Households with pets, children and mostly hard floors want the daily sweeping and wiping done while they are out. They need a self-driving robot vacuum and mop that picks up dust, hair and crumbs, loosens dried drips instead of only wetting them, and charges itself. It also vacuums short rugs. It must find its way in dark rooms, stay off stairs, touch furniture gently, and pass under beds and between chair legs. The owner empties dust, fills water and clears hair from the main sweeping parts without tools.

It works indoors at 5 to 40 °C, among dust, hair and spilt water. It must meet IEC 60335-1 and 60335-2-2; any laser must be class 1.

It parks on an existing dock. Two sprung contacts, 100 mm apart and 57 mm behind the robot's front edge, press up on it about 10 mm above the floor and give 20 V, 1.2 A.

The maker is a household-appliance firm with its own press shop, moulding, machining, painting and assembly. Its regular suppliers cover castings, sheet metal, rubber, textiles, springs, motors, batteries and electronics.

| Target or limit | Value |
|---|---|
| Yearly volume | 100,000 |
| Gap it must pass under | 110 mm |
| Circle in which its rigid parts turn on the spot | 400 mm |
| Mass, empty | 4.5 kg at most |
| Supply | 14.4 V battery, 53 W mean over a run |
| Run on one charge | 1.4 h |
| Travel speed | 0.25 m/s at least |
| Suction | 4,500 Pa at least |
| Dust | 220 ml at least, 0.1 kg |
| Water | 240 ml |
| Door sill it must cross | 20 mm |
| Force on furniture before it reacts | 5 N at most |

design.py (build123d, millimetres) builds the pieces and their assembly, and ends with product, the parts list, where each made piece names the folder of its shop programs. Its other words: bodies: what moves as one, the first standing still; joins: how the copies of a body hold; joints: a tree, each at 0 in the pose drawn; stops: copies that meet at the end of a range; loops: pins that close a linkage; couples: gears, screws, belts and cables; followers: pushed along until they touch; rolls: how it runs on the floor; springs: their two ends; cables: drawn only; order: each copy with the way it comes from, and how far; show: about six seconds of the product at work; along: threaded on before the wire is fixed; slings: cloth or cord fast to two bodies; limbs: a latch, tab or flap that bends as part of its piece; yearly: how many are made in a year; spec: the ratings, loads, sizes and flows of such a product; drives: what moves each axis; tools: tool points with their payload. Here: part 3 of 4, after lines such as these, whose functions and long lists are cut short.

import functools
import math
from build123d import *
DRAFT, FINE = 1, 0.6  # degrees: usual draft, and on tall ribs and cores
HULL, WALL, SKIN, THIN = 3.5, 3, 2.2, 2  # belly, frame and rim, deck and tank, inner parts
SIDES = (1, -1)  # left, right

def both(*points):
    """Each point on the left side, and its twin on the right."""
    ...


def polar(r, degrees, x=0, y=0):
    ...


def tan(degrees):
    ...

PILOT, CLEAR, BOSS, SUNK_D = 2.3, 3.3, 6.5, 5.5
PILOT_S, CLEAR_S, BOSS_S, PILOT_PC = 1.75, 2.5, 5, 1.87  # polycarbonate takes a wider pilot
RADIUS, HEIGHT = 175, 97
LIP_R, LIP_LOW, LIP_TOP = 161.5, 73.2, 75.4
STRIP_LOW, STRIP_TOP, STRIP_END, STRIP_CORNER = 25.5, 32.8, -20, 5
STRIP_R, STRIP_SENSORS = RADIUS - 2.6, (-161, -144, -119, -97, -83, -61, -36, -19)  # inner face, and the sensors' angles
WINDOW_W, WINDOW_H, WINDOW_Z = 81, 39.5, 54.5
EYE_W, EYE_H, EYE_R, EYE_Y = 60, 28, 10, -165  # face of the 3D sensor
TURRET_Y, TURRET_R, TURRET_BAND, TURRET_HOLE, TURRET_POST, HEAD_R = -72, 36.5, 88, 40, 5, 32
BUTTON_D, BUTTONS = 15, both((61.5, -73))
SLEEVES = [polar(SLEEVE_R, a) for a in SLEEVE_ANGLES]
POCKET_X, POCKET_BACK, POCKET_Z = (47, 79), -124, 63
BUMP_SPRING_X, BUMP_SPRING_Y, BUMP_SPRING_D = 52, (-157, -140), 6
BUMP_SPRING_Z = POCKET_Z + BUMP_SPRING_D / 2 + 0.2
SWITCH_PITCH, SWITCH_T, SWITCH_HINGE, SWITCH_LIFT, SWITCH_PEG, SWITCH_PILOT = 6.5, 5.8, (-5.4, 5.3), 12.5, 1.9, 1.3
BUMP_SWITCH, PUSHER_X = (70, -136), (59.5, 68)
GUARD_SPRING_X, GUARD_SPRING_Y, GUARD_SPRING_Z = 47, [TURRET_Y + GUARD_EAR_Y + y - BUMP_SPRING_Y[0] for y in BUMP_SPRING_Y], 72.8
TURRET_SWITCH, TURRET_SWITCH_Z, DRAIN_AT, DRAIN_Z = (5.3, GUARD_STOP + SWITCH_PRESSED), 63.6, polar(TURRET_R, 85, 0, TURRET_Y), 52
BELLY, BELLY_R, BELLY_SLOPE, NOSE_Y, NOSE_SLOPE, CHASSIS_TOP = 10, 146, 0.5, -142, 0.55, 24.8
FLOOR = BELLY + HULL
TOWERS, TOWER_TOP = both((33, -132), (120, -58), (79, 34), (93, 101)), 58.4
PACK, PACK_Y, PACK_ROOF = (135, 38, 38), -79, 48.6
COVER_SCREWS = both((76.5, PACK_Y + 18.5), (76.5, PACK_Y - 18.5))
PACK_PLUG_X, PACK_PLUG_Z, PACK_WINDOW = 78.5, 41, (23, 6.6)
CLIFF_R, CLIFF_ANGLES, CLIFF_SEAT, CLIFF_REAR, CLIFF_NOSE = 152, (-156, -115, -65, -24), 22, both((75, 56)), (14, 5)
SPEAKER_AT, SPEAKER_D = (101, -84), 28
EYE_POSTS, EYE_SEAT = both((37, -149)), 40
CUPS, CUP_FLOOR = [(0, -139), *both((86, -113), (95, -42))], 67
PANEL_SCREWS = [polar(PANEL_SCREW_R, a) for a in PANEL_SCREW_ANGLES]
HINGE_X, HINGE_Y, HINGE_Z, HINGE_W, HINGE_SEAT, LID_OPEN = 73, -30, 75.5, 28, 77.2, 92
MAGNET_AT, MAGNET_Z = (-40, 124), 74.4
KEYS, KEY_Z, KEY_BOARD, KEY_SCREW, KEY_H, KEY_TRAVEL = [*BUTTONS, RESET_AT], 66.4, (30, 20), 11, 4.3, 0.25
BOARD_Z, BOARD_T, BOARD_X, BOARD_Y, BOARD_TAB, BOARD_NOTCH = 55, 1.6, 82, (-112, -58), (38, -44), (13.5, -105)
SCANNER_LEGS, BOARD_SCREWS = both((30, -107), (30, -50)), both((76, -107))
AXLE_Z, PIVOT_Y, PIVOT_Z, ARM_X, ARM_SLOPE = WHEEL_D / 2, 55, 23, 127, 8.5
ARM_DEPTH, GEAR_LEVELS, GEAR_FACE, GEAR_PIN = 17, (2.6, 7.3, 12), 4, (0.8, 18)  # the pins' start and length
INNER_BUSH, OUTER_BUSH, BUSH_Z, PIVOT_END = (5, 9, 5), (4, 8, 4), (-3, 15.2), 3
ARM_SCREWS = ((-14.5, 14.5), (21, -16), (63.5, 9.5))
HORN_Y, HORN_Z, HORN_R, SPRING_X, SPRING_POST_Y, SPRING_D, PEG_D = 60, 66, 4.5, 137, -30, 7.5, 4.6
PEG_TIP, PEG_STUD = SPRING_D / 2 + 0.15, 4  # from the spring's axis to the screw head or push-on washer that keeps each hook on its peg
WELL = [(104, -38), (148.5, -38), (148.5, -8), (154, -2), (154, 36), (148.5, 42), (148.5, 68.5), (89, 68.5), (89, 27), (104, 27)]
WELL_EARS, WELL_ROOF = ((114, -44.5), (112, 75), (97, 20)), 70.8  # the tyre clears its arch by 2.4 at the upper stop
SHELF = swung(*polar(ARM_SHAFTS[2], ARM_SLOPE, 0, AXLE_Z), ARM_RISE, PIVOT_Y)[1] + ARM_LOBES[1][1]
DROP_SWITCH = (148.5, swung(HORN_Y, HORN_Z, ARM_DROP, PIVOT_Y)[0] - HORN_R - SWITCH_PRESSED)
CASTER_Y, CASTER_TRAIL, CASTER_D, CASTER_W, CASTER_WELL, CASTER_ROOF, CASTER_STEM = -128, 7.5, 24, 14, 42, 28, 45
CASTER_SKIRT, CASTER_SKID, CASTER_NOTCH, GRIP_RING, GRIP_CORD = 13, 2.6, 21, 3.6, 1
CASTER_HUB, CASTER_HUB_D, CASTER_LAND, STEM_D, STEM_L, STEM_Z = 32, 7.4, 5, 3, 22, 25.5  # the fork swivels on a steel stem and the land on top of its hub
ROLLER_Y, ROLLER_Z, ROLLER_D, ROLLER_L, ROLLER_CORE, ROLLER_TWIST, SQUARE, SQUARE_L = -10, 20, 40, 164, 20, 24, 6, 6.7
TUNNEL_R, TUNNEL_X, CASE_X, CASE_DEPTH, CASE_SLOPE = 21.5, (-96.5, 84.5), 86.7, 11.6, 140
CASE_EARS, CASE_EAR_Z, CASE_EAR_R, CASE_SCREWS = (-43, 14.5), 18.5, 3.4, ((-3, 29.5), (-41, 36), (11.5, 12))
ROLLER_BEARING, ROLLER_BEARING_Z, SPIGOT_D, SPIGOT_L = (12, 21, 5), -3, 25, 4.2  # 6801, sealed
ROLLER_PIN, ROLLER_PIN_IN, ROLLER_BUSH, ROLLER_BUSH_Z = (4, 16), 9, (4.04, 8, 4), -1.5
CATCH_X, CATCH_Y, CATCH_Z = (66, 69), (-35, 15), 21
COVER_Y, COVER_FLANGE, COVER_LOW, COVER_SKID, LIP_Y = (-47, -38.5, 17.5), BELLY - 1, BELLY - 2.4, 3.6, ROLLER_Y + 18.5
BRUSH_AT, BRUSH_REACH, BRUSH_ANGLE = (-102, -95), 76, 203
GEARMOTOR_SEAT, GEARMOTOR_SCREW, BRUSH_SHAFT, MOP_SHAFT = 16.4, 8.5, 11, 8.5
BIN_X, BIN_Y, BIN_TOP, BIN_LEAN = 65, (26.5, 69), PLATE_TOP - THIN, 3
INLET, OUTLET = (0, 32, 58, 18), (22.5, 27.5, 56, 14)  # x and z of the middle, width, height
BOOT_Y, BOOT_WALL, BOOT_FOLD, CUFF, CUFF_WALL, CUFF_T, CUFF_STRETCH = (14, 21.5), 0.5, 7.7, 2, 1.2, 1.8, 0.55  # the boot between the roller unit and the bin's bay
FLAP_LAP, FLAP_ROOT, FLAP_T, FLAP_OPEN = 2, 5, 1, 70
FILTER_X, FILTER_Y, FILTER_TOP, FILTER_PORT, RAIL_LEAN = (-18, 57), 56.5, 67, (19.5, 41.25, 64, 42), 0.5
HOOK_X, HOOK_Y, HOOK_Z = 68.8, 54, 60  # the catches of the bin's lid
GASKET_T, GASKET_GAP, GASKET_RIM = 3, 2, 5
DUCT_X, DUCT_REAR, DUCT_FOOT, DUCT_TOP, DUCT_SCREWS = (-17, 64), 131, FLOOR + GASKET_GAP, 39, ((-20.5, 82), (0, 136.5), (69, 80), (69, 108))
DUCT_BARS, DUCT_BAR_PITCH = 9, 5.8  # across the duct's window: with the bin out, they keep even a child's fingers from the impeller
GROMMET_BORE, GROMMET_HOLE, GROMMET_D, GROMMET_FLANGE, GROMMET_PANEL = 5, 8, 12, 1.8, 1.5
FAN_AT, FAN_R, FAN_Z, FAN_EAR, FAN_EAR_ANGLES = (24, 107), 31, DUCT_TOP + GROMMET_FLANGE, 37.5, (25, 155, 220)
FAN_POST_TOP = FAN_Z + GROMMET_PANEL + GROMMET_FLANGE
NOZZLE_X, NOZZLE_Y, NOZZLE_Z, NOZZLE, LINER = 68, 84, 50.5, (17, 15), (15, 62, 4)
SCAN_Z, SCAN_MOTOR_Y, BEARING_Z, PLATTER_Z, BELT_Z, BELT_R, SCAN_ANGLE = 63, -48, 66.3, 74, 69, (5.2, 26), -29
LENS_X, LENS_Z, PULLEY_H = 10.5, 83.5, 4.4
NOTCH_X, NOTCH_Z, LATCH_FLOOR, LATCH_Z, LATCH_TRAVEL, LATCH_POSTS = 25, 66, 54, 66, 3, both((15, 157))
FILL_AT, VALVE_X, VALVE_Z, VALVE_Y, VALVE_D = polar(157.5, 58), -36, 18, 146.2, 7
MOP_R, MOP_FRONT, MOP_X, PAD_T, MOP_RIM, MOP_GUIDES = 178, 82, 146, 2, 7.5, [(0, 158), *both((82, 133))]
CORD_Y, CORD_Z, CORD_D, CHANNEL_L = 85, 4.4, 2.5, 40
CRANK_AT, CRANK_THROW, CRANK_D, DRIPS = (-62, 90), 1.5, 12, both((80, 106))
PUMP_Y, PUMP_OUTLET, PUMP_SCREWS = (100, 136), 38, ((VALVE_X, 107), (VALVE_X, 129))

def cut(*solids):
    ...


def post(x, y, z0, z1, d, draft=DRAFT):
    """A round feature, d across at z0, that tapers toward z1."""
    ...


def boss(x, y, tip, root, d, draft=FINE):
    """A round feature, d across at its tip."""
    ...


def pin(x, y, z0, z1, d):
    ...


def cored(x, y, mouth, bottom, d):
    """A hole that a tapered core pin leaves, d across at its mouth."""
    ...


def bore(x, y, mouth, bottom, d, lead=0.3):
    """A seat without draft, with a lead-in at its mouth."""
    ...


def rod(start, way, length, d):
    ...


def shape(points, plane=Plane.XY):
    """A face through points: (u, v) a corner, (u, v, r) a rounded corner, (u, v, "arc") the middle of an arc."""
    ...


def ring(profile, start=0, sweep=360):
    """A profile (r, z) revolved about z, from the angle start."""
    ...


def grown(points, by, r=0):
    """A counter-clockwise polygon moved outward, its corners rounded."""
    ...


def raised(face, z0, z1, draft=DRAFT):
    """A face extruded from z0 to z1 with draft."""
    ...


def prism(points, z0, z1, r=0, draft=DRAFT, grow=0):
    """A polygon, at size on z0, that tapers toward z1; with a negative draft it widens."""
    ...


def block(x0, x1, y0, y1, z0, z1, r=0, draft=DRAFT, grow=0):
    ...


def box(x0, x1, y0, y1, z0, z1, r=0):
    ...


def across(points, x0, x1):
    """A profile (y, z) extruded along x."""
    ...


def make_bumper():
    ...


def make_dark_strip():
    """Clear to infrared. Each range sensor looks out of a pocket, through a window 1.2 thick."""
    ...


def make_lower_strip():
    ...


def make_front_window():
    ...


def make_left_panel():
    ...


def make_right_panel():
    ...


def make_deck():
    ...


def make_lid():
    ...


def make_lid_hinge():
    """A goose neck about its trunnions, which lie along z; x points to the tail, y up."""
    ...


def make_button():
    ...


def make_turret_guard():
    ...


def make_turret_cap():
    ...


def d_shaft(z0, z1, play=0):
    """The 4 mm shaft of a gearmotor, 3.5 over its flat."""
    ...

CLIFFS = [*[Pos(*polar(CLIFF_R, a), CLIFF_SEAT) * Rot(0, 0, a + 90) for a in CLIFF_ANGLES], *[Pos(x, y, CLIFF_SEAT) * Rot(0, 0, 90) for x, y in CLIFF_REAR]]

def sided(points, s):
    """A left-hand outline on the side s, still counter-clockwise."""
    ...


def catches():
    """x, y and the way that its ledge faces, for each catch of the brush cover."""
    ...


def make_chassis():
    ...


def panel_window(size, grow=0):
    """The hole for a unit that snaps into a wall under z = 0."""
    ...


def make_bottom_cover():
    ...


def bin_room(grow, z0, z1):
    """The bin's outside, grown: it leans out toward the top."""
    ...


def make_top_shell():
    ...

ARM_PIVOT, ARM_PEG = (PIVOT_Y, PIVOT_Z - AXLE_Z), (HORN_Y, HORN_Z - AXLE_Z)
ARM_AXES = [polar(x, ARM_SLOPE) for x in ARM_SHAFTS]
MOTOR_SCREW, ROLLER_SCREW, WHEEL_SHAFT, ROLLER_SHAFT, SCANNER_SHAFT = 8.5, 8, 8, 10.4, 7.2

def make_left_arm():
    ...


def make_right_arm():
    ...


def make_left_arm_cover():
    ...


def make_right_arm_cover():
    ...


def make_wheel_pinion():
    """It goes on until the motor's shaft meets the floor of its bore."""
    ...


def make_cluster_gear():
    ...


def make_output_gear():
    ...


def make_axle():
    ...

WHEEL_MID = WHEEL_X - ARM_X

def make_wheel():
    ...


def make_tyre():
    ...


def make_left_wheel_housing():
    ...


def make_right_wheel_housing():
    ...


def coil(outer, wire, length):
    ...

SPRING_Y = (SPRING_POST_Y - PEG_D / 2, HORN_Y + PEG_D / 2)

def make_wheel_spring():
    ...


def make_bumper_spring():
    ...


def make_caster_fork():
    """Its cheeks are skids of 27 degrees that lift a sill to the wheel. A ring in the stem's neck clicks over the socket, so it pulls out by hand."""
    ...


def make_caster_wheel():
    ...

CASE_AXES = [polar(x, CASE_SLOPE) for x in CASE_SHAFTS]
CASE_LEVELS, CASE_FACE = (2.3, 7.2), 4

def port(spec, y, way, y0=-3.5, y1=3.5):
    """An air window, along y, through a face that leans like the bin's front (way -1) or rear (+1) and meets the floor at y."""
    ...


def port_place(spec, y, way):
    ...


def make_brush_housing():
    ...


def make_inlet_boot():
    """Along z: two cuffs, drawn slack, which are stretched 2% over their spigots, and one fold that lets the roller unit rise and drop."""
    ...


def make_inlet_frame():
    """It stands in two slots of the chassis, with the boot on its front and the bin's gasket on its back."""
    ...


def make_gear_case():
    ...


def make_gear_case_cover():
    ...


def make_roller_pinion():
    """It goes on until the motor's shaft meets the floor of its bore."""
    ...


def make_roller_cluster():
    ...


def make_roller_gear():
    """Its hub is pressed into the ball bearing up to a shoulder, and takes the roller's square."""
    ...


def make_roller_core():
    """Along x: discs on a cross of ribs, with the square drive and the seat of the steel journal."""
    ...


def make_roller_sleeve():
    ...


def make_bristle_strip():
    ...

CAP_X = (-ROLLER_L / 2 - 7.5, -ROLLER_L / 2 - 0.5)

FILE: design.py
def make_roller_cap():
    """The bearing block at the roller's free end; z is the roller's axis."""
    r, deep, foot = TUNNEL_R - 0.2, CAP_X[1] - CAP_X[0], BELLY - ROLLER_Z
    outline = lambda inset: shape([(-r + inset, foot + inset), (r - inset, foot + inset), (r - inset, 0), (0, r - inset, "arc"), (-r + inset, 0)])
    with BuildPart() as cap:
        add(raised(outline(0), 0, -deep, FINE))
        cut(raised(outline(THIN), -deep, -THIN))
        add([post(0, 0, -1, -deep, 11.5), ring([(ROLLER_CORE / 2 + 0.4, 0), (ROLLER_CORE / 2 + 1.6, 0), (ROLLER_CORE / 2 + 1.5, 2.2), (ROLLER_CORE / 2 + 0.5, 2.2)])])  # the collar keeps hair off the journal
        cut(pin(0, 0, 0, -deep, ROLLER_PIN[0] + 0.6), bore(0, 0, -deep, ROLLER_BUSH_Z, ROLLER_BUSH[1] - 0.08, 0.4))
    return cap.part


def make_brush_cover():
    """It snaps to the housing and floats with it."""
    (front, step, rear), half, left, under = COVER_Y, ROLLER_L / 2 + 0.5, TUNNEL_X[0] - THIN, COVER_LOW + 0.5
    ramp = [(ROLLER_Y - 26, under), (ROLLER_Y - 17, COVER_SKID)]
    with BuildPart() as cover:
        add(prism([(left, front), (half + 2.5, front), (half + 2.5, rear), (left + 6.5, rear), (left, rear - 5.5)], COVER_LOW, BELLY, 4, 0))
        add([across([*ramp, (ROLLER_Y - 15, COVER_SKID), (ROLLER_Y - 18.5, under)], -half - 1, half + 1), box(-half - 1, half + 1, LIP_Y + 1, LIP_Y + 3, COVER_SKID + 1.2, under),
             box(CAP_X[0] - 2.2, CAP_X[0] - 0.2, ROLLER_Y - 10, ROLLER_Y + 10, BELLY, BELLY + 2)])  # keeps the roller's cap in
        add([across([*ramp, (LIP_Y + 3, COVER_SKID), (LIP_Y + 6, under)], s * half, s * (half + 2.5)) & block(s * half, s * (half + 2.5), -90, 90, under, 0, 0, FINE) for s in SIDES])
        cut(box(-half, half, ROLLER_Y - 18.5, LIP_Y + 1, COVER_LOW, BELLY), box(-200, 200, front, step, COVER_FLANGE, BELLY), rod((half - 1, ROLLER_Y, ROLLER_Z), (1, 0, 0), 9, SPIGOT_D + 0.5))
        cut(across([(front - 1, COVER_FLANGE - 0.4), (front - 1, COVER_LOW), (front + 2.5, COVER_LOW)], -200, 200))  # slides over a threshold
        for x, y, way in catches():  # ramped both ways, each lets go at 12 N
            arm = [(0.15, BELLY - 1), (0.15, CATCH_Z - 0.25), (-0.7, CATCH_Z + 0.6), (-0.7, CATCH_Z + 1), (0.5, CATCH_Z + 3.2), (1.4, CATCH_Z + 3.2), (1.65, BELLY - 1)]
            add(across([(y + way * u, z) for u, z in arm], x - 5.2, x + 5.2) & block(x - 5, x + 5, y - 5, y + 5, BELLY - 1, 30))
    return cover.part


def make_brush_lip():
    with BuildPart() as lip:
        Box(ROLLER_L, COVER_LOW - 0.3, 1, align=(Align.CENTER, Align.MIN, Align.MIN))
    return lip.part


BRUSH_TILT, BRUSH_ROOT, BRUSH_HUB, BRUSH_Z = 11, 13, 19, 8.3  # free, the tufts' tips would lie 6.5 under the floor
BRUSH_BASE = 1.4  # the hub's bottom, between the shaft's shoulder and the grip ring


def brush_arm(angle):
    """Along z: the axis of a tuft's root, from the hub's middle."""
    return Pos(0, 0, BRUSH_Z) * Rot(0, 0, angle) * Rot(0, 90 + BRUSH_TILT, 0)


def brush_cone(r):
    return BRUSH_Z - r * tan(BRUSH_TILT)


def make_side_brush_hub(drilled=True):
    shaft, arms = GEARMOTOR_SEAT - BRUSH_SHAFT, [brush_arm(a) for a in (0, 120, 240)]
    with BuildPart() as hub:
        add(ring([(0, shaft - BRUSH_BASE), (3.7, shaft - BRUSH_BASE), (4, brush_cone(4) - 1.5), (9.5, brush_cone(9.5) - 1.3), (9.55, brush_cone(9.5)), (9.5, brush_cone(9.5) + 0.7),
                  (4, brush_cone(4) + 0.7), (3.9, shaft + 5.5), (0, shaft + 5.5)]))
        add([pin(0, 0, 6, BRUSH_HUB + 2, 4.6).moved(arm) & pin(0, 0, 0, BELLY, 2 * BRUSH_HUB) for arm in arms])
        cut(d_shaft(shaft, 12, 0.05), pin(0, 0, 0, shaft, STEM_D + 0.2))
        if drilled:
            cut(*[pin(0, 0, BRUSH_ROOT, BRUSH_HUB + 2, 2.4).moved(arm) for arm in arms])
    return hub.part


def make_bristle_tuft():
    """Along x, as the floor bends it: its outer third lies flat."""
    with BuildPart() as tuft:
        add(pin(0, 0, BRUSH_ROOT, BRUSH_HUB + 1.2, 2.34).moved(brush_arm(0)))
        for x, z, thick, wide in ((BRUSH_HUB + 0.2, brush_cone(BRUSH_HUB + 0.2), 2.1, 2.2), (33, 2.3, 2, 3.6), (48, 0.75, 1.5, 6.5), (BRUSH_REACH, 0.4, 0.8, 11)):
            with BuildSketch(Plane.YZ.offset(x)):
                with Locations((0, z)):
                    Ellipse(wide / 2, thick / 2)
        loft(ruled=True)
    return tuft.part


# ---------------------------------------------------------------- bin and air ducts


def make_bin():
    with BuildPart() as tub:
        add([bin_room(0, FLOOR, BIN_TOP), block(0.2 - HOOK_X, HOOK_X - 0.2, HOOK_Y - 5, HOOK_Y + 5, BIN_TOP, HOOK_Z, 0, FINE)])
        cut(bin_room(-THIN, FLOOR + THIN, BIN_TOP))
        for x, way in zip(FILTER_X, (-1, 1)):  # the rails wedge the filter against its gasket
            rail = [(x - way * 3, FILTER_Y - 2.4), (x + way * 2.6, FILTER_Y - 2.4), (x + way * 2.6, BIN_Y[1] + 8), (x + way * 0.2, BIN_Y[1] + 8), (x + way * 0.2, FILTER_Y), (x - way * 3, FILTER_Y)]
            add(prism(rail[::way], FLOOR + 1, FILTER_TOP, 0.6, RAIL_LEAN) & bin_room(-1, FLOOR + 1, BIN_TOP))
        cut(port(INLET, BIN_Y[0], -1), port(OUTLET, BIN_Y[1], 1, -2.6))
    return tub.part


def make_inlet_flap():
    """It hangs over the inlet from its glued root, at -y; the air lifts it, and it falls shut when the fan stops."""
    _, _, w, h = INLET
    with BuildPart() as flap:
        add(box(-w / 2 - FLAP_LAP, w / 2 + FLAP_LAP, -h / 2 - FLAP_ROOT, h / 2 + FLAP_LAP, 0, FLAP_T, 2))
    return flap.part


def bin_grips(grow=0):
    """Two wells, for thumb and finger."""
    return [block(s * 4, s * 23, BIN_Y[0] + 4.5, BIN_Y[0] + 20.5, BIN_TOP + THIN, BIN_TOP - 8 - grow, 4, DRAFT, grow) for s in SIDES]


def make_bin_lid():
    top = BIN_TOP + THIN
    hook = [(0, BIN_TOP), (0, HOOK_Z - 0.1), (-0.85, HOOK_Z - 0.1), (-0.85, HOOK_Z - 0.7), (0.4, HOOK_Z - 4), (1.3, HOOK_Z - 4), (1.5, top), (-2, top), (-2, BIN_TOP)]
    with BuildPart() as lid:
        add(bin_room(0, BIN_TOP, top))
        add(bin_room(-THIN - 0.1, BIN_TOP - 2.8, BIN_TOP) - block(-BIN_X, BIN_X, *BIN_Y, BIN_TOP - 3, BIN_TOP, 5, DRAFT, -0.8))
        add(block(FILTER_X[0] + 3.5, FILTER_X[1] - 3.5, FILTER_Y + 1, FILTER_Y + 2.6, BIN_TOP + 0.5, FILTER_TOP + 0.1))  # holds the filter down
        for s in SIDES:
            arm = across([(s * (HOOK_X + u), z) for u, z in hook], -6, 6).rotate(Axis.Z, -90).translate((0, HOOK_Y, 0))
            add(arm & block(-90, 90, HOOK_Y - 5, HOOK_Y + 5, top, HOOK_Z - 5, 0, FINE))
        add(bin_grips(THIN))
        cut(*bin_grips())
    return lid.part


DUCT_PLAN = [(DUCT_X[0] + 4, BIN_Y[1] + GASKET_GAP + THIN, 3), (DUCT_X[1] - THIN, BIN_Y[1] + GASKET_GAP + THIN, 3), (DUCT_X[1] - THIN, DUCT_REAR - THIN, 8), (DUCT_X[0] + 4, DUCT_REAR - THIN, 8)]
FAN_EARS = [polar(FAN_EAR, a, *FAN_AT) for a in FAN_EAR_ANGLES]


def duct_room(grow=0):
    return prism(DUCT_PLAN, DUCT_FOOT, DUCT_TOP - THIN + grow, 0, BIN_LEAN, grow + 0.01 - GASKET_GAP * tan(BIN_LEAN))


def make_fan_duct():
    """Its rim stands on a gasket; four feet find their seats in the chassis floor and set the squeeze."""
    bars = [box(-THIN / 2, THIN / 2, BIN_Y[0], DUCT_REAR, DUCT_FOOT, DUCT_TOP).moved(Pos(OUTLET[0], 0) * place) for place in GridLocations(DUCT_BAR_PITCH, 0, DUCT_BARS, 1)]
    with BuildPart() as duct:
        add(duct_room(THIN))
        for x, y in DUCT_SCREWS:
            tab = box(x - 3, x + 3, y, FAN_AT[1], DUCT_FOOT, DUCT_FOOT + WALL) if y > DUCT_REAR else box(x, FAN_AT[0], y - 3, y + 3, DUCT_FOOT, DUCT_FOOT + WALL)
            add([tab, *[post(x, y, DUCT_FOOT, z, BOSS + 0.2) for z in (FLOOR - 1, FLOOR + 7)]])
        cut(duct_room(THIN - WALL))
        add([post(x, y, DUCT_TOP - 1, FAN_POST_TOP, GROMMET_BORE + 0.06, FINE) for x, y in FAN_EARS])
        cut(*port(OUTLET, BIN_Y[1] + GASKET_GAP, 1, y1=4.5).cut(*bars).solids(), pin(*FAN_AT, DUCT_TOP - WALL, DUCT_TOP, 32),
            *[cored(x, y, FAN_POST_TOP, DUCT_TOP - 1.9, PILOT_S) for x, y in FAN_EARS], *[pin(x, y, FLOOR - 1, FLOOR + 7, PILOT) for x, y in DUCT_SCREWS])
    return duct.part


def make_duct_gasket():
    with BuildPart() as foam:
        add(prism(DUCT_PLAN, 0, GASKET_T, 0, 0, THIN + 0.9))
        cut(prism(DUCT_PLAN, 0, GASKET_T, 0, 0, THIN + 0.9 - GASKET_RIM))
    return foam.part


EXHAUST_L, EXHAUST_W, EXHAUST_H = 84, NOZZLE[0] / 2, NOZZLE[1] / 2 + LINER[2]


def make_exhaust_duct():
    """A muffler, lined above and below. Along z, from the fan's nozzle to the vent; x runs to the tail."""
    w, h = EXHAUST_W, EXHAUST_H
    with BuildPart() as duct:
        add(block(-w, w, -h, h, 0, EXHAUST_L, 1, -FINE, 1.6))
        cut(block(-w, w, -h, h, THIN, EXHAUST_L, 1, -FINE, 0.1), box(-w - 0.05, w + 0.05, -NOZZLE[1] / 2 - 0.05, NOZZLE[1] / 2 + 0.05, 0, THIN, 2))
        cut(prism([(-15, EXHAUST_L + 2), (15, EXHAUST_L - 15), (15, 99), (-15, 99)], -20, 20, 0, 0).rotate(Axis.X, 90))
    return duct.part


def make_exhaust_liner():
    with BuildPart() as foam:
        Box(*LINER, align=(Align.CENTER, Align.MIN, Align.MIN))
    return foam.part


def gasket(spec):
    _, _, w, h = spec
    with BuildPart() as foam:
        with BuildSketch():
            RectangleRounded(w + 2 * GASKET_RIM, h + 2 * GASKET_RIM - 1, 6)
            RectangleRounded(w, h, 3, mode=Mode.SUBTRACT)
        extrude(amount=GASKET_T)
    return foam.part


def make_inlet_gasket():
    return gasket(INLET)


def make_outlet_gasket():
    return gasket(OUTLET)


def make_filter_gasket():
    return gasket(FILTER_PORT)


def make_fan_gasket():
    return coil(42, GASKET_RIM, GROMMET_FLANGE + 0.7)


# ---------------------------------------------------------------- scanner

LEGS = [(x, y - TURRET_Y) for x, y in SCANNER_LEGS]


def make_scanner_base():
    top = SCAN_Z + THIN
    with BuildPart() as base:
        with BuildSketch(Plane.XY.offset(SCAN_Z)):
            Circle(32)
            for (x, y), wide in (*[(p, 9) for p in LEGS], ((0, SCAN_MOTOR_Y), 27)):
                with Locations(Pos(x / 2, y / 2) * Rot(0, 0, math.degrees(math.atan2(y, x)))):
                    SlotCenterToCenter(math.hypot(x, y), wide)
        extrude(amount=THIN)
        add([ring([(7.89, top), (11.7, top), (11.7, BEARING_Z), (9.95, BEARING_Z), (9.95, BEARING_Z + 6.4), (9.5, BEARING_Z + 7), (7.98, BEARING_Z + 7)]),
             *[boss(x, y, BOARD_Z + BOARD_T, SCAN_Z, BOSS) for x, y in LEGS]])
        cut(pin(0, 0, SCAN_Z, top, 15.78), pin(0, SCAN_MOTOR_Y, SCAN_Z, top, 6.1), *[pin(s * MOTOR_SCREW, SCAN_MOTOR_Y, SCAN_Z, top, 2.2) for s in SIDES],
            *[pin(x, y, BOARD_Z, top, CLEAR) for x, y in LEGS])
    return base.part


def groove(r, lip):
    """A round belt's groove (r, z) in a rim of radius lip, from below."""
    return [(lip, BELT_Z - 1.3), (r, BELT_Z - 1.05), (r - 1, BELT_Z, "arc"), (r, BELT_Z + 1.05), (lip, BELT_Z + 1.3)]


def make_scanner_rotor():
    low, lip, top = BEARING_Z + 0.2, BELT_R[1] + 1.1, PLATTER_Z + THIN
    with BuildPart() as rotor:
        add(ring([(4, PLATTER_Z), (14.2, PLATTER_Z), (14.2, BEARING_Z + 7), (16.05, BEARING_Z + 7), (16.05, low + 0.5), (16.4, low), (17.9, low), (18, PLATTER_Z),
                  (23.4, PLATTER_Z), (23.5, low), (lip, low), *groove(BELT_R[1], lip), (lip, BELT_Z + 2.5), (lip - 1.4, BELT_Z + 3), (lip - 1.4, PLATTER_Z - 1.5),
                  (HEAD_R, PLATTER_Z - 1.5), (HEAD_R, PLATTER_Z), (HEAD_R - 1.7, PLATTER_Z), (HEAD_R - 1.7, top), (4, top)]))
        add([pin(x, 6, top, top + 2.5, 2.4) for x in (-12, 12)])  # locate the ranging module
    return rotor.part


def make_scanner_head():
    top = HEIGHT - 5
    with BuildPart() as head:
        add(ring([(0, top - 1.6), (HEAD_R - 1.85, top - 1.6), (HEAD_R - 1.6, PLATTER_Z + THIN), (HEAD_R - 1.6, PLATTER_Z), (HEAD_R, PLATTER_Z), (HEAD_R - 0.3, top, 1.5), (0, top)]))
        cut(*[rod((s * LENS_X, -20, LENS_Z), (0, -1, 0), 14, 10) for s in SIDES])
    return head.part


def make_scanner_pulley():
    """It goes on until the motor's shaft meets the floor of its bore."""
    lip, low, top = BELT_R[0] + 1.1, BELT_Z - PULLEY_H / 2, BELT_Z + PULLEY_H / 2
    with BuildPart() as pulley:
        add(ring([(0, low), (lip, low), *groove(BELT_R[0], lip), (lip, top), (0, top)]))
        cut(bore(0, 0, low, SCAN_Z + SCANNER_SHAFT, 1.96))
    return pulley.part


# ---------------------------------------------------------------- boards

# Sockets round the main board: ways, the mouth's place on the edge, and the way it faces in degrees.
# Those of scanner and strip have one empty way, so that their plugs don't swap with their neighbours'
SOCKETS = {"pack": (9, BOARD_X, PACK_Y, 0), "dock": (2, 53.4, BOARD_Y[0], -90), "left wheel": (10, 52, BOARD_Y[1], 90), "right wheel": (10, -BOARD_X, -77.5, 180),
           "roller": (2, 22.5, BOARD_TAB[1], 90), "side brush": (2, -BOARD_X, -62.5, 180), "fan": (6, 11.5, BOARD_TAB[1], 90), "mop": (4, -20.5, BOARD_TAB[1], 90),
           "scanner": (7, -43, BOARD_Y[0], -90), "eye": (4, 20.3, BOARD_Y[0], -90), "left cliff": (6, 64.5, BOARD_Y[0], -90), "right cliff": (6, -64.5, BOARD_Y[0], -90),
           "strip": (5, 43, BOARD_Y[0], -90), "speaker": (2, BOARD_X, -62.5, 0), "top": (8, -5.5, BOARD_TAB[1], 90)}
SOCKET_WAYS = sorted({ways for ways, *_ in SOCKETS.values()})
SOCKET_DEEP, SOCKET_H, KEY_SOCKET_Y, PACK_PITCH = 7.6, 4.8, 9.2, 2.5  # JST PH; the pack's socket is a JST XH
BOARD_OUTLINE = [(BOARD_NOTCH[0], BOARD_NOTCH[1]), (BOARD_NOTCH[0], BOARD_Y[0]), (BOARD_X, BOARD_Y[0]), (BOARD_X, BOARD_Y[1]), (BOARD_TAB[0], BOARD_Y[1]), BOARD_TAB]
BOARD_OUTLINE += sided(BOARD_OUTLINE, -1)
BOARD_CORNER, BOARD_HOLE, KEY_HOLE = 1, 3.2, 2.4


def make_main_board():
    with BuildPart() as board:
        add(prism(BOARD_OUTLINE, 0, BOARD_T, BOARD_CORNER, 0))
        cut(*[pin(x, y, 0, BOARD_T, BOARD_HOLE) for x, y in SCANNER_LEGS + BOARD_SCREWS])
    return board.part


def make_key_board():
    long, wide = (size / 2 for size in KEY_BOARD)
    with BuildPart() as board:
        add(box(-long, long, -wide, wide, 0, BOARD_T, BOARD_CORNER))
        cut(*[pin(s * KEY_SCREW, 0, 0, BOARD_T, KEY_HOLE) for s in SIDES])
    return board.part


# ---------------------------------------------------------------- bought pieces


def screw(d, length, head, high, sunk=False, point=True):
    tip = [(0, -length), (0.1 * d, -length), (d / 2, 0.8 * d - length)] if point else [(0, -length), (0.38 * d, -length), (d / 2, 0.12 * d - length)]
    top = [(d / 2, (d - head) / 2), (head / 2 - 0.2, -0.2), (head / 2 - 0.2, 0)] if sunk else [(d / 2, 0), (head / 2, 0), (head / 2, high * 0.45), (min(head * 0.33, d * 0.7), high)]
    with BuildPart() as part:
        add(ring([*tip, *top, (0, top[-1][1])]))
        cut(*[box(-d * 0.45, d * 0.45, -d / 10, d / 10, top[-1][1] - d * 0.35, high + 1).rotate(Axis.Z, a) for a in (0, 90)])  # cross recess
    return part.part


def dowel(d, length):
    with BuildPart() as part:
        add(pin(0, 0, 0, length, d))
        chamfer(part.edges().filter_by(GeomType.CIRCLE), d / 10)
    return part.part


def tube(inner, outer, length):
    return coil(outer, (outer - inner) / 2, length)


def bush(inner, outer, length):
    with BuildPart() as part:
        add(tube(inner, outer, length))
        chamfer(part.edges().filter_by(GeomType.CIRCLE), 0.3)
    return part.part


def make_push_washer():
    with BuildPart() as washer:
        add(ring([(4.5, 0), (4.5, 0.25), (3.1, 0.25), (PEG_STUD / 2 - 0.04, 0.95), (PEG_STUD / 2 - 0.04, 0.6), (3, 0)]))
    return washer.part


def make_caster_pin():
    """Along z from under its head."""
    with BuildPart() as part:
        add([dowel(3, 20.5).translate((0, 0, -0.6)), pin(0, 0, -0.8, 0, 5)])
    return part.part


def make_caster_stem():
    """Along z from its knurled end; the grip ring lies in its neck."""
    with BuildPart() as stem:
        add(dowel(STEM_D, STEM_L))
        cut(tube(GRIP_RING - 2 * GRIP_CORD, GRIP_RING, GRIP_CORD + 0.3).translate((0, 0, CASTER_STEM - STEM_Z)))
    return stem.part


def make_grip_ring():
    with BuildPart() as cord:
        with Locations((0, 0, GRIP_CORD / 2)):
            Torus((GRIP_RING - GRIP_CORD) / 2, GRIP_CORD / 2)
    return cord.part


def make_grommet():
    """The fan's ear lies under z = 0."""
    with BuildPart() as grommet:
        with Locations((0, 0, GROMMET_FLANGE / 2), (0, 0, -GROMMET_PANEL - GROMMET_FLANGE / 2)):
            Cylinder(GROMMET_D / 2, GROMMET_FLANGE)
        fillet(grommet.edges().filter_by(GeomType.CIRCLE), 0.7)
        add(pin(0, 0, -GROMMET_PANEL, 0, GROMMET_HOLE))
        cut(pin(0, 0, -GROMMET_PANEL - GROMMET_FLANGE, GROMMET_FLANGE, GROMMET_BORE))
    return grommet.part


def make_piping():
    """Along x, a cord on a web, whose hem is stitched down into the pad."""
    half = CHANNEL_L / 2 - 1.5
    with BuildPart() as piping:
        add([rod((-half, 0, CORD_Z), (1, 0, 0), 2 * half, CORD_D), box(-half, half, -0.4, 0.4, PAD_T - 0.1, CORD_Z), box(-half, half, -0.4, 8, PAD_T - 0.3, PAD_T - 0.02)])
    return piping.part


def motor_can(d, length, boss_d, boss_h, shaft, screws, thread):
    with BuildPart() as can:
        add(pin(0, 0, 0, 3 - length, d))
        fillet(can.edges().sort_by(Axis.Z)[-1], 0.9)
        add([pin(0, 0, 3 - length, -length, d - 1), pin(0, 0, 0, boss_h, boss_d), pin(0, 0, -length, -length - 1.5, boss_d)])
        add([box(s * d / 3 - 0.2, s * d / 3 + 0.2, -1.3, 1.3, -length - 2.5, -length) for s in SIDES])  # terminals
        cut(pin(0, 0, -3, boss_h, shaft + 0.04), *[pin(s * screws, 0, 0, -4, thread) for s in SIDES])
    return can.part


def motor_shaft(d, length):
    return dowel(d, length + 2.9).translate((0, 0, -2.9))


WHEEL_MOTOR_L, ROLLER_MOTOR_L, GEARMOTOR_L, SCANNER_MOTOR_L = 30.8, 47, 48, 12.3


def make_wheel_motor():
    with BuildPart() as motor:
        add(motor_can(24.4, WHEEL_MOTOR_L, 6.4, 1.7, 2, MOTOR_SCREW, 2.5))
        add([pin(0, 0, -WHEEL_MOTOR_L - 1.5, -WHEEL_MOTOR_L - 2.7, 22), pin(0, 0, -WHEEL_MOTOR_L - 2.7, -WHEEL_MOTOR_L - 5.5, 12)])  # encoder board and magnet disc
    return motor.part


def make_gearmotor():
    with BuildPart() as motor:
        add(motor_can(25, GEARMOTOR_L, 7, 2.5, 4, GEARMOTOR_SCREW, 3))
        cut(tube(24.2, 26, 0.6).translate((0, 0, -17.5)))  # where gearbox and motor meet
    return motor.part


def make_gearmotor_shaft(length):
    with BuildPart() as shaft:
        add([pin(0, 0, -2.9, 3, 4), d_shaft(3, length)])
        cut(pin(0, 0, length - 4, length, 2))
    return shaft.part


def make_brush_shaft():
    """Its tip goes through the hub's bottom; the grip ring lies in the tip's neck, so the side brush pulls off by hand."""
    neck = BRUSH_SHAFT + BRUSH_BASE
    with BuildPart() as shaft:
        add([pin(0, 0, -2.9, 3, 4), d_shaft(3, BRUSH_SHAFT), pin(0, 0, BRUSH_SHAFT - 1, neck + GRIP_CORD + 0.6, STEM_D - 0.2)])
        cut(tube(GRIP_RING - 2 * GRIP_CORD, GRIP_RING, GRIP_CORD + 0.1).translate((0, 0, neck)))
    return shaft.part


def make_fan():
    """Volute with its inlet below, the tangent nozzle, and the motor's driver board on top."""
    w, h, y, z = NOZZLE[0] / 2, NOZZLE[1] / 2, NOZZLE_Y - FAN_AT[1], NOZZLE_Z - FAN_Z
    with BuildPart() as fan:
        add([pin(0, 0, 0, 19, 2 * FAN_R), across(grown([(y - w, z - h), (y + w, z - h), (y + w, z + h), (y - w, z + h)], 0, 2), 0, NOZZLE_X - FAN_AT[0] + 3),
             pin(0, 0, 19, 27, 32), box(-19, 19, -17, 17, 27, 28.6, 4), *[box(FAN_R - 8, FAN_EAR + 6.5, -6.5, 6.5, 0, GROMMET_PANEL, 6).rotate(Axis.Z, a) for a in FAN_EAR_ANGLES]])
        cut(pin(0, 0, 1.5, 17.5, 2 * FAN_R - 3), pin(0, 0, 0, 2, 30), pin(0, 0, 17, 26, 3.04), box(0, 50, y - w + 1.2, y + w - 1.2, z - h + 1.2, z + h - 1.2),
            *[pin(*polar(FAN_EAR, a), 0, GROMMET_PANEL, GROMMET_HOLE) for a in FAN_EAR_ANGLES])
    return fan.part


def make_impeller():
    blade = shape([(11, -0.5), (18, -3.5, "arc"), (22, -9.5), (22.8, -9), (18.4, -2.6, "arc"), (11, 0.5)])
    with BuildPart() as wheel:
        add([pin(0, 0, 14.5, 16, 50), pin(0, 0, 12, 25.9, 3), *[raised(blade, 3, 15, 0).rotate(Axis.Z, a) for a in range(0, 360, 40)]])
    return wheel.part


def make_pump():
    (y0, y1), top = PUMP_Y, FLOOR + 20
    with BuildPart() as pump:
        add([box(-10, 10, y0, y1, FLOOR, top, 3), pin(0, y1 - 12, top, top + 25, 19), rod((0, y1, VALVE_Z), (0, 1, 0), VALVE_Y + 6.5 - y1, 4),
             *[pin(s * 5, DRIPS[0][1], top, PUMP_OUTLET, 2.8) for s in SIDES]])
        cut(*[pin(0, y, FLOOR, FLOOR + 7.5, 3) for _, y in PUMP_SCREWS], rod((0, y1, VALVE_Z), (0, 1, 0), 20, 2))
    return pump.part


def make_tank_valve():
    """Along z from its seat, as the pump's spigot holds it open."""
    r = VALVE_D / 2
    with BuildPart() as valve:
        add(ring([(2.4, -1.2), (r + 1.2, -1.2), (r + 1.2, 0), (r + 0.2, 0), (r + 0.2, WALL), (r + 0.7, WALL), (r + 0.7, WALL + 0.5), (2.6, WALL + 2.5), (1.8, WALL + 2.5), (1.8, -0.5)]))
    return valve.part


def make_pack():
    long, wide, high = PACK
    with BuildPart() as pack:
        add(across(grown([(-wide / 2, 0), (wide / 2, 0), (wide / 2, high), (-wide / 2, high)], 0, 9), -long / 2, long / 2))
    return pack.part


def make_filter():
    (x0, x1), low, pleats = FILTER_X, FLOOR + THIN, 20
    front, back = lambda z: FILTER_Y - (z - FLOOR - 1) * tan(RAIL_LEAN), lambda z: BIN_Y[1] - THIN - GASKET_GAP + (z - FLOOR) * tan(BIN_LEAN)
    pitch = (x1 - x0 - 8) / pleats
    fold = [(x0 + 4 + k * pitch, FILTER_Y + (1 if k % 2 else 7)) for k in range(pleats + 1)]
    with BuildPart() as element:
        add(across([(front(low), low), (back(low), low), (back(FILTER_TOP), FILTER_TOP), (front(FILTER_TOP), FILTER_TOP)], x0, x1))
        cut(box(x0 + 4.5, x1 - 4.5, FILTER_Y - 1, BIN_Y[1], low + 4, FILTER_TOP - 4))
        add(raised(shape(fold + [(x, y + 1.5) for x, y in fold[::-1]]), low + 1, FILTER_TOP - 1, 0))
    return element.part


def make_depth_sensor():
    """Along z from its face backward, x to the left side, y down."""
    w, h, (ex, ey) = EYE_W / 2 - 0.3, EYE_H / 2 - 0.3, EYE_POSTS[0]
    with BuildPart() as sensor:
        add(box(-w, w, -h, h, 0, 17.5, EYE_R))
        chamfer(sensor.faces().sort_by(Axis.Z)[0].edges(), 0.6)
        add(box(-ex - 4, ex + 4, WINDOW_Z - EYE_SEAT - 2.5, WINDOW_Z - EYE_SEAT, ey - EYE_Y - 4, ey - EYE_Y + 4))
        cut(pin(0, -4.5, 0, 1, 9), pin(-22, 6, 0, 0.6, 12), box(-2.6, 2.6, 4.5, 9.5, 0, 0.6), box(-7, 7, 2, 2.8, 0, 0.4), *[box(s * 7.8, s * 11, -6.5, 1.5, 0, 0.5) for s in SIDES],
            *[rod((s * ex, 0, ey - EYE_Y), (0, 1, 0), 20, CLEAR) for s in SIDES])
    return sensor.part


def make_depth_lens():
    with BuildPart() as lens:
        add(ring([(0, 0.15), (1.8, 0.5), (4.5, 0.1), (4.5, 1), (0, 1)]))
    return lens.part


STRIP_Z, STRIP_SOCKET_R = (STRIP_LOW + STRIP_TOP) / 2, STRIP_R - 4.5


def make_range_strip():
    """The sensors stand on its outer face, its socket on the inner one."""
    r = STRIP_R
    with BuildPart() as strip:
        add(ring([(r - 0.5, STRIP_LOW + 1), (r + 0.015, STRIP_LOW + 1), (r + 0.085, STRIP_TOP - 1), (r - 0.5, STRIP_TOP - 1)], -164, 148))
        add([box(r - 0.3, r + 1.05, -2.45, 2.45, STRIP_Z - 1.25, STRIP_Z + 1.25).rotate(Axis.Z, a) for a in STRIP_SENSORS])
        add(box(-4, 4, 0.3 - r, -STRIP_SOCKET_R, STRIP_Z - 2, STRIP_Z + 2))
    return strip.part


def snap_in(size, body):
    """A unit's body on z = 0, with the nose and the two snap arms that hold it in a panel window."""
    half = size[0] / 2
    arm = [(half - 0.8, 4.5), (half - 0.8, -WALL - 1.8), (half - 0.3, -WALL - 1.8), (half + 0.45, -WALL - 0.4), (half + 0.45, -WALL - 0.05), (half - 0.05, -WALL - 0.05), (half - 0.05, 4.5)]
    with BuildPart() as part:
        add([body, panel_window(size, -0.1)])
        cut(*[box(s * (half - 1.5), s * (half + 2), -2.6, 2.6, -WALL, 4.5) for s in SIDES], *[box(s * (half - 1.5), s * half, -9, 9, -WALL, 0) for s in SIDES])
        add([across(arm, -1.5, 1.5).rotate(Axis.Z, a) for a in (90, -90)])
    return part.part


def make_cliff_sensor():
    with BuildPart() as sensor:
        add(snap_in(CLIFF_NOSE, box(-8, 8, -4, 4, 0, 7, 1)))
        cut(*[pin(s * 3, 0, -WALL, 0.6 - WALL, 3) for s in SIDES])
    return sensor.part


def make_pack_connector():
    """The panel socket with the pack's plug in it; the latch faces the bay."""
    half = PACK_WINDOW[0] / 2
    with BuildPart() as connector:
        add([snap_in(PACK_WINDOW, box(-half - 1, half + 1, -3.9, 3.9, 0, 9, 0.5)), box(1.5 - half, half - 1.5, -2.6, 2.6, 9, 16), box(-2.5, 2.5, -4.8, -2, 6, 14)])
    return connector.part

def make_ranging_module():
    low = PLATTER_Z + THIN
    with BuildPart() as module:
        add([box(-17, 17, -12, 12, low, HEIGHT - 8.5, 2), *[rod((s * LENS_X, -11, LENS_Z), (0, -1, 0), 14.5, 9) for s in SIDES]])
        cut(*[pin(x, 6, low, low + 3, 2.5) for x in (-12, 12)])
    return module.part


def make_speaker():
    with BuildPart() as speaker:
        add(ring([(0, 1.2), (12, 0.6), (12.5, 0), (SPEAKER_D / 2, 0), (SPEAKER_D / 2, 2.6), (8, 3), (8, 5), (0, 5)]))
    return speaker.part


def make_belt():
    (r1, r2), far = BELT_R, -SCAN_MOTOR_Y
    lean = math.degrees(math.acos((r2 - r1) / far))
    a, b = polar(r2, lean), polar(r1, lean, far)
    with BuildPart() as belt:
        with BuildLine() as middle:
            Line(a, b)
            ThreePointArc(b, (far + r1, 0), (b[0], -b[1]))
            Line((b[0], -b[1]), (a[0], -a[1]))
            ThreePointArc((a[0], -a[1]), (-r2, 0), a)
        with BuildSketch(Plane(origin=(*a, 0), z_dir=Vector(b) - Vector(a))):
            Circle(1)
        sweep(path=middle.wire())
    return belt.part


def make_switch_case():
    with BuildPart() as case:
        add([box(-6.4, 6.4, -1.5, 5, 0, SWITCH_T, 0.4), *[box(x - 0.25, x + 0.25, -5, -1.5, 2.3, 3.5) for x in (-5.08, 0, 5.08)]])
        cut(*[pin(s * SWITCH_PITCH / 2, 0, 0, SWITCH_T, 2) for s in SIDES], box(-2.75, -0.25, 2.2, 5, 2.05, 3.75), pin(*SWITCH_HINGE, 1.2, 4.6, 1.3))
    return case.part


def make_switch_lever():
    with BuildPart() as lever:
        add([pin(*SWITCH_HINGE, 1.3, 4.5, 1.2), box(0, 10.8, -0.15, 0.15, 1.3, 4.5).moved(Pos(*SWITCH_HINGE) * Rot(0, 0, SWITCH_LIFT)), rod((-1.5, 4, SWITCH_T / 2), (0, 1, 0), 2.07, 1.6)])
    return lever.part


def make_tact_body():
    with BuildPart() as body:
        add([box(-3, 3, -3, 3, 0, 3.5), *[box(s * 3, s * 4.5, k * 1.9, k * 2.6, 0, 0.3) for s in SIDES for k in SIDES]])
        cut(pin(0, 0, 2.2, 3.5, 3.7))
    return body.part


def socket(ways, pitch=2, deep=SOCKET_DEEP, high=SOCKET_H):
    """A side-entry socket with its keyed plug in it; the mouth lies on the origin and faces +x."""
    half = pitch * (ways - 1) / 2 + 1.95
    with BuildPart() as plug:
        add([box(-deep, 0, -half, half, 0, high), box(0, 1.5, 1 - half, half - 1, 0.6, high - 0.6), box(0, 1, -0.6, 0.6, high - 0.6, high)])
    return plug.part


# ---------------------------------------------------------------- places

UP, DOWN, FLIP = (0, 0, 1), (0, 0, -1), Rot(180, 0, 0)
TURRET = Pos(0, TURRET_Y)
CASE = Plane.YZ.offset(CASE_X).location * Pos(ROLLER_Y, ROLLER_Z)
ROLLER = Pos(0, ROLLER_Y, ROLLER_Z) * Rot(CASE_SLOPE - 45, 0, 0)
SLEEVE = ROLLER * Rot(0, 90, 0)
HEAD = TURRET * Rot(0, 0, SCAN_ANGLE)
EYE = Plane((0, EYE_Y, WINDOW_Z), x_dir=(1, 0, 0), z_dir=(0, 1, 0)).location
GEARMOTORS = [Pos(x, y, GEARMOTOR_SEAT) * Rot(0, 180, 0) for x, y in (BRUSH_AT, CRANK_AT)]
SCAN_MOTOR = TURRET * Pos(0, SCAN_MOTOR_Y, SCAN_Z)
SWITCHES = [Pos(BUMP_SWITCH[0], BUMP_SWITCH[1], POCKET_Z) * Rot(0, 0, 180), Pos(-BUMP_SWITCH[0], BUMP_SWITCH[1], POCKET_Z + SWITCH_T) * FLIP,
            Pos(*DROP_SWITCH, SHELF + THIN + SWITCH_T) * Rot(0, 180, 0), Pos(-DROP_SWITCH[0], DROP_SWITCH[1], SHELF + THIN),
            Pos(*TURRET_SWITCH, TURRET_SWITCH_Z) * Rot(0, 0, 180)]  # bumper left, right; wheel left, right; turret
CAP = Plane.YZ.offset(CAP_X[1]).location * Pos(ROLLER_Y, ROLLER_Z)
EXHAUST = Plane.YZ.offset(NOZZLE_X).location * Pos(NOZZLE_Y, NOZZLE_Z)
FLAP = port_place(INLET, BIN_Y[0] + THIN, -1)
KEY_PLACES = [Pos(x, y, KEY_Z) * Rot(0, 0, 180) for x, y in KEYS]


def on_arm(s, point=(0, 0), z=0, turn=0):
    """A place in the gearbox of the side s."""
    return Plane((s * ARM_X, 0, AXLE_Z), x_dir=(0, s, 0), z_dir=(s, 0, 0)).location * Pos(s * point[0], point[1], z) * Rot(0, 0, s * turn)


def on_case(point=(0, 0), z=0, turn=0):
    return CASE * Pos(*point, z) * Rot(0, 0, turn)


def from_above(points, z):
    return [Pos(x, y, z) for x, y in points]


def from_below(points, z):
    return [Pos(x, y, z) * FLIP for x, y in points]


def along_y(x, y, z):
    return Pos(x, y, z) * Rot(-90, 0, 0)


def on_socket(name):
    _, x, y, way = SOCKETS[name]
    return Pos(x, y, BOARD_Z + BOARD_T) * Rot(0, 0, way)


def with_ways(count):
    return [on_socket(name) for name, (ways, *_) in SOCKETS.items() if ways == count]


# Screws of each kind, by where they sit
SCREWS = {
    "Screw": {"shell": from_below(TOWERS, TOWER_TOP - WALL), "deck": from_below(CUPS, CUP_FLOOR - THIN), "wells": from_above(both(*WELL_EARS), PIVOT_Z + WALL),
              "board": from_above(BOARD_SCREWS, BOARD_Z + BOARD_T), "eye": from_above(EYE_POSTS, EYE_SEAT + 2.5),
              "case": [on_case((y - ROLLER_Y, CASE_EAR_Z - ROLLER_Z), THIN) for y in CASE_EARS]},
    "Long screw": {"scanner": from_above(SCANNER_LEGS, SCAN_Z + THIN)},
    "Small screw": {"strip": from_below(SLEEVES, STRIP_TOP - THIN), "keys": from_below([(x + s * KEY_SCREW, y) for x, y in KEYS for s in SIDES], KEY_Z)},
    "Sunk screw": {"duct": from_below(DUCT_SCREWS, BELLY), "bottom": from_below(COVER_SCREWS, BELLY - THIN),
                   "panels": from_above(both(*PANEL_SCREWS), LIP_TOP - 0.2)},
    "Small sunk screw": {"left cover": [on_arm(1, p, ARM_DEPTH + THIN) for p in ARM_SCREWS], "right cover": [on_arm(-1, p, ARM_DEPTH + THIN) for p in ARM_SCREWS],
                         "case cover": [on_case(p, CASE_DEPTH + THIN) for p in CASE_SCREWS]},
    "Flange screw": {"mop": from_below(MOP_GUIDES, MOP_RIM - 0.1), "latch": from_above(LATCH_POSTS, LATCH_Z + THIN), "fan": from_above(FAN_EARS, FAN_POST_TOP),
                     "spring posts": from_above(both((SPRING_X, SPRING_POST_Y)), HORN_Z + PEG_TIP)},
    "Motor screw": {**{f"{side} motor": [on_arm(s, polar(k * MOTOR_SCREW, ARM_SLOPE + 90, *ARM_AXES[3]), THIN) for k in SIDES] for side, s in zip(("left", "right"), SIDES)},
                    "roller motor": [on_case(polar(k * ROLLER_SCREW, CASE_SLOPE + 90, *CASE_AXES[2]), THIN) for k in SIDES]},
    "Gearmotor screw": {"gearmotors": [place * Pos(k * GEARMOTOR_SCREW, 0, WALL) for place in GEARMOTORS for k in SIDES]},
    "Switch screw": {"bump switches": from_above(both((BUMP_SWITCH[0] + SWITCH_PITCH / 2, BUMP_SWITCH[1])), POCKET_Z + SWITCH_T),
                     "drop switches": from_above(both((DROP_SWITCH[0] + SWITCH_PITCH / 2, DROP_SWITCH[1])), SHELF + THIN + SWITCH_T),
                     "turret switch": from_below([(TURRET_SWITCH[0] + SWITCH_PITCH / 2, TURRET_SWITCH[1])], TURRET_SWITCH_Z)},
    "Fine screw": {"scanner motor": [SCAN_MOTOR * Pos(k * MOTOR_SCREW, 0, THIN) for k in SIDES],
                   "eccentric": from_below([CRANK_AT], GEARMOTOR_SEAT - MOP_SHAFT - 1.2)},
    "Pump screw": {"pump": from_below(PUMP_SCREWS, BELLY)}}


def places(kind):
    return [place for group in SCREWS[kind].values() for place in group]


def screws(use):
    """The names of the screws of one use."""
    for kind, groups in SCREWS.items():
        uses = [name for name, group in groups.items() for _ in group]
        if use in uses:
            return [f"{kind}-{k + 1}" for k, name in enumerate(uses) if name == use]


def copies(places, piece):
    return [place * piece for place in places]


if __name__ == "__main__":
    assembly = Compound(children=[
        Location() * make_chassis(),  # Chassis-1
        Location() * make_bottom_cover(),  # Bottom cover-1
        Location() * make_top_shell(),  # Top shell-1
        Location() * make_deck(),  # Deck-1
        Location() * make_lid(),  # Lid-1
        *copies([Plane.YZ.offset(x).location * Pos(HINGE_Y, HINGE_Z) for x, in both((HINGE_X,))], make_lid_hinge()),  # Lid hinge
        *copies([Pos(*MAGNET_AT, z) for z in (MAGNET_Z, MAGNET_Z - 2.2)], dowel(6, 2)),  # Magnet
        *copies(from_above(BUTTONS, 0), make_button()),  # Button
        Location() * make_left_panel(),  # Left panel-1
        Location() * make_right_panel(),  # Right panel-1
        Location() * make_bumper(),  # Bumper-1
        Location() * make_dark_strip(),  # Dark strip-1
        Location() * make_lower_strip(),  # Lower strip-1
        Location() * make_front_window(),  # Front window-1
        Location() * make_range_strip(),  # Range strip-1
        *copies([along_y(x, BUMP_SPRING_Y[0], BUMP_SPRING_Z) for x, in both((BUMP_SPRING_X,))] + [along_y(x, GUARD_SPRING_Y[0], GUARD_SPRING_Z) for x, in both((GUARD_SPRING_X,))], make_bumper_spring()),  # Bumper spring
        *copies(SWITCHES, make_switch_case()),  # Switch
        *copies(SWITCHES, make_switch_lever()),  # Switch lever
        EYE * make_depth_sensor(),  # Depth sensor-1
        EYE * Pos(0, -4.5) * make_depth_lens(),  # Depth lens-1
        *copies(CLIFFS, make_cliff_sensor()),  # Cliff sensor
        TURRET * make_turret_guard(),  # Turret guard-1
        TURRET * Pos(0, 0, HEIGHT - THIN) * make_turret_cap(),  # Turret cap-1
        TURRET * make_scanner_base(),  # Scanner base-1
        HEAD * make_scanner_rotor(),  # Scanner rotor-1
        HEAD * make_scanner_head(),  # Scanner head-1
        HEAD * make_ranging_module(),  # Ranging module-1
        TURRET * Pos(0, 0, BEARING_Z) * tube(20, 23.8, 7),  # Inner ring-1
        TURRET * Pos(0, 0, BEARING_Z) * tube(23.9, 32, 7),  # Outer ring-1
        TURRET * Pos(0, 0, SCAN_Z + 2) * tube(4, 15.7, 5),  # Fixed coil-1
        TURRET * Pos(0, 0, SCAN_Z + 7.5) * tube(4, 14.5, PLATTER_Z - SCAN_Z - 7.5),  # Turning coil-1
        SCAN_MOTOR * motor_can(24.4, SCANNER_MOTOR_L, 6, 1.2, 2, MOTOR_SCREW, 2),  # Scanner motor-1
        SCAN_MOTOR * motor_shaft(2, SCANNER_SHAFT),  # Scanner motor shaft-1
        TURRET * Pos(0, SCAN_MOTOR_Y) * make_scanner_pulley(),  # Scanner pulley-1
        TURRET * Pos(0, 0, BELT_Z) * Rot(0, 0, -90) * make_belt(),  # Belt-1
        Location() * make_left_wheel_housing(),  # Left wheel housing-1
        Location() * make_right_wheel_housing(),  # Right wheel housing-1
        on_arm(1) * make_left_arm(),  # Left arm-1
        on_arm(-1) * make_right_arm(),  # Right arm-1
        on_arm(1) * make_left_arm_cover(),  # Left arm cover-1
        on_arm(-1) * make_right_arm_cover(),  # Right arm cover-1
        *copies([on_arm(s, ARM_PIVOT, WELL[7][0] - PIVOT_END + 0.25 - ARM_X) for s in SIDES], dowel(4, 65)),  # Pivot pin
        *copies([on_arm(s, p, GEAR_PIN[0]) for s in SIDES for p in ARM_AXES[1:3]], dowel(2, GEAR_PIN[1])),  # Gear pin
        *copies([on_arm(s, ARM_AXES[3], 0, ARM_SLOPE + 90) for s in SIDES], make_wheel_motor()),  # Wheel motor
        *copies([on_arm(s, ARM_AXES[3]) for s in SIDES], motor_shaft(2, WHEEL_SHAFT)),  # Wheel motor shaft
        *copies([on_arm(s, ARM_AXES[3], GEAR_LEVELS[0] - 0.2, ARM_SLOPE) for s in SIDES], make_wheel_pinion()),  # Wheel pinion
        *copies([on_arm(s, ARM_AXES[2], GEAR_LEVELS[0], ARM_SLOPE) for s in SIDES], make_cluster_gear()),  # First cluster
        *copies([on_arm(s, ARM_AXES[1], GEAR_LEVELS[1], ARM_SLOPE) for s in SIDES], make_cluster_gear()),  # Second cluster
        *copies([on_arm(s, (0, 0), GEAR_LEVELS[2], ARM_SLOPE) for s in SIDES], make_output_gear()),  # Output gear
        *copies([on_arm(s, (0, 0), BUSH_Z[0]) for s in SIDES], bush(*INNER_BUSH)),  # Inner bush
        *copies([on_arm(s, (0, 0), BUSH_Z[1]) for s in SIDES], bush(*OUTER_BUSH)),  # Outer bush
        *copies([on_arm(s) for s in SIDES], make_axle()),  # Axle
        *copies([on_arm(s, (0, 0), WHEEL_MID) for s in SIDES], make_wheel()),  # Wheel
        *copies([on_arm(s, (0, 0), WHEEL_MID) for s in SIDES], make_tyre()),  # Tyre
        *copies([along_y(x, SPRING_Y[0], HORN_Z) for x, in both((SPRING_X,))], make_wheel_spring()),  # Wheel spring
        *copies([on_arm(s, ARM_PEG, SPRING_X - ARM_X - PEG_TIP) * FLIP for s in SIDES], make_push_washer()),  # Push washer
        Pos(0, CASTER_Y) * make_caster_fork(),  # Caster fork-1
        Pos(0, CASTER_Y + CASTER_TRAIL, CASTER_D / 2) * Rot(0, 90, 0) * make_caster_wheel(),  # Caster wheel-1
        Pos(CASTER_W / 2 + 2.58, CASTER_Y + CASTER_TRAIL, CASTER_D / 2) * Rot(0, -90, 0) * make_caster_pin(),  # Caster pin-1
        Pos(0, CASTER_Y, STEM_Z) * make_caster_stem(),  # Caster stem-1
        *copies([Pos(0, CASTER_Y, CASTER_STEM + 0.3), Pos(*BRUSH_AT, GEARMOTOR_SEAT - BRUSH_SHAFT - BRUSH_BASE - GRIP_CORD - 0.1)], make_grip_ring()),  # Grip ring
        Location() * make_brush_housing(),  # Brush housing-1
        CASE * make_gear_case(),  # Gear case-1
        CASE * make_gear_case_cover(),  # Gear case cover-1
        on_case(CASE_AXES[2], 0, CASE_SLOPE + 90) * motor_can(27.7, ROLLER_MOTOR_L, 10, 2, 2.3, ROLLER_SCREW, 2.5),  # Roller motor-1
        on_case(CASE_AXES[2]) * motor_shaft(2.3, ROLLER_SHAFT),  # Roller motor shaft-1
        on_case(CASE_AXES[2], CASE_LEVELS[1] - 0.1, CASE_SLOPE + 180) * make_roller_pinion(),  # Roller pinion-1
        on_case(CASE_AXES[1], CASE_LEVELS[0], CASE_SLOPE) * make_roller_cluster(),  # Roller cluster-1
        on_case(CASE_AXES[1]) * dowel(3, 14),  # Cluster pin-1
        on_case((0, 0), CASE_LEVELS[0], CASE_SLOPE) * make_roller_gear(),  # Roller gear-1
        on_case((0, 0), ROLLER_BEARING_Z) * tube(ROLLER_BEARING[0], 14.9, ROLLER_BEARING[2]),  # Roller inner ring-1
        on_case((0, 0), ROLLER_BEARING_Z) * tube(15, *ROLLER_BEARING[1:]),  # Roller outer ring-1
        Pos(ROLLER_PIN_IN - ROLLER_L / 2, ROLLER_Y, ROLLER_Z) * Rot(0, -90, 0) * dowel(*ROLLER_PIN),  # Roller journal-1
        CAP * Pos(0, 0, ROLLER_BUSH_Z - ROLLER_BUSH[2]) * bush(*ROLLER_BUSH),  # Roller bush-1
        ROLLER * make_roller_core(),  # Roller core-1
        SLEEVE * make_roller_sleeve(),  # Roller sleeve-1
        *copies([SLEEVE * Rot(0, 0, a) for a in (0, 180)], make_bristle_strip()),  # Bristle strip
        CAP * make_roller_cap(),  # Roller cap-1
        Location() * make_brush_cover(),  # Brush cover-1
        Pos(0, LIP_Y + 1, 0) * Rot(90, 0, 0) * make_brush_lip(),  # Brush lip-1
        along_y(INLET[0], sum(BOOT_Y) / 2, INLET[1]) * make_inlet_boot(),  # Inlet boot-1
        Location() * make_inlet_frame(),  # Inlet frame-1
        GEARMOTORS[0] * make_gearmotor(),  # Brush motor-1
        GEARMOTORS[0] * Rot(0, 0, -BRUSH_ANGLE) * make_brush_shaft(),  # Brush motor shaft-1
        Pos(*BRUSH_AT) * Rot(0, 0, BRUSH_ANGLE) * make_side_brush_hub(),  # Side brush hub-1
        *copies([Pos(*BRUSH_AT) * Rot(0, 0, BRUSH_ANGLE + a) for a in (0, 120, 240)], make_bristle_tuft()),  # Bristle tuft
        Location() * make_bin(),  # Bin-1
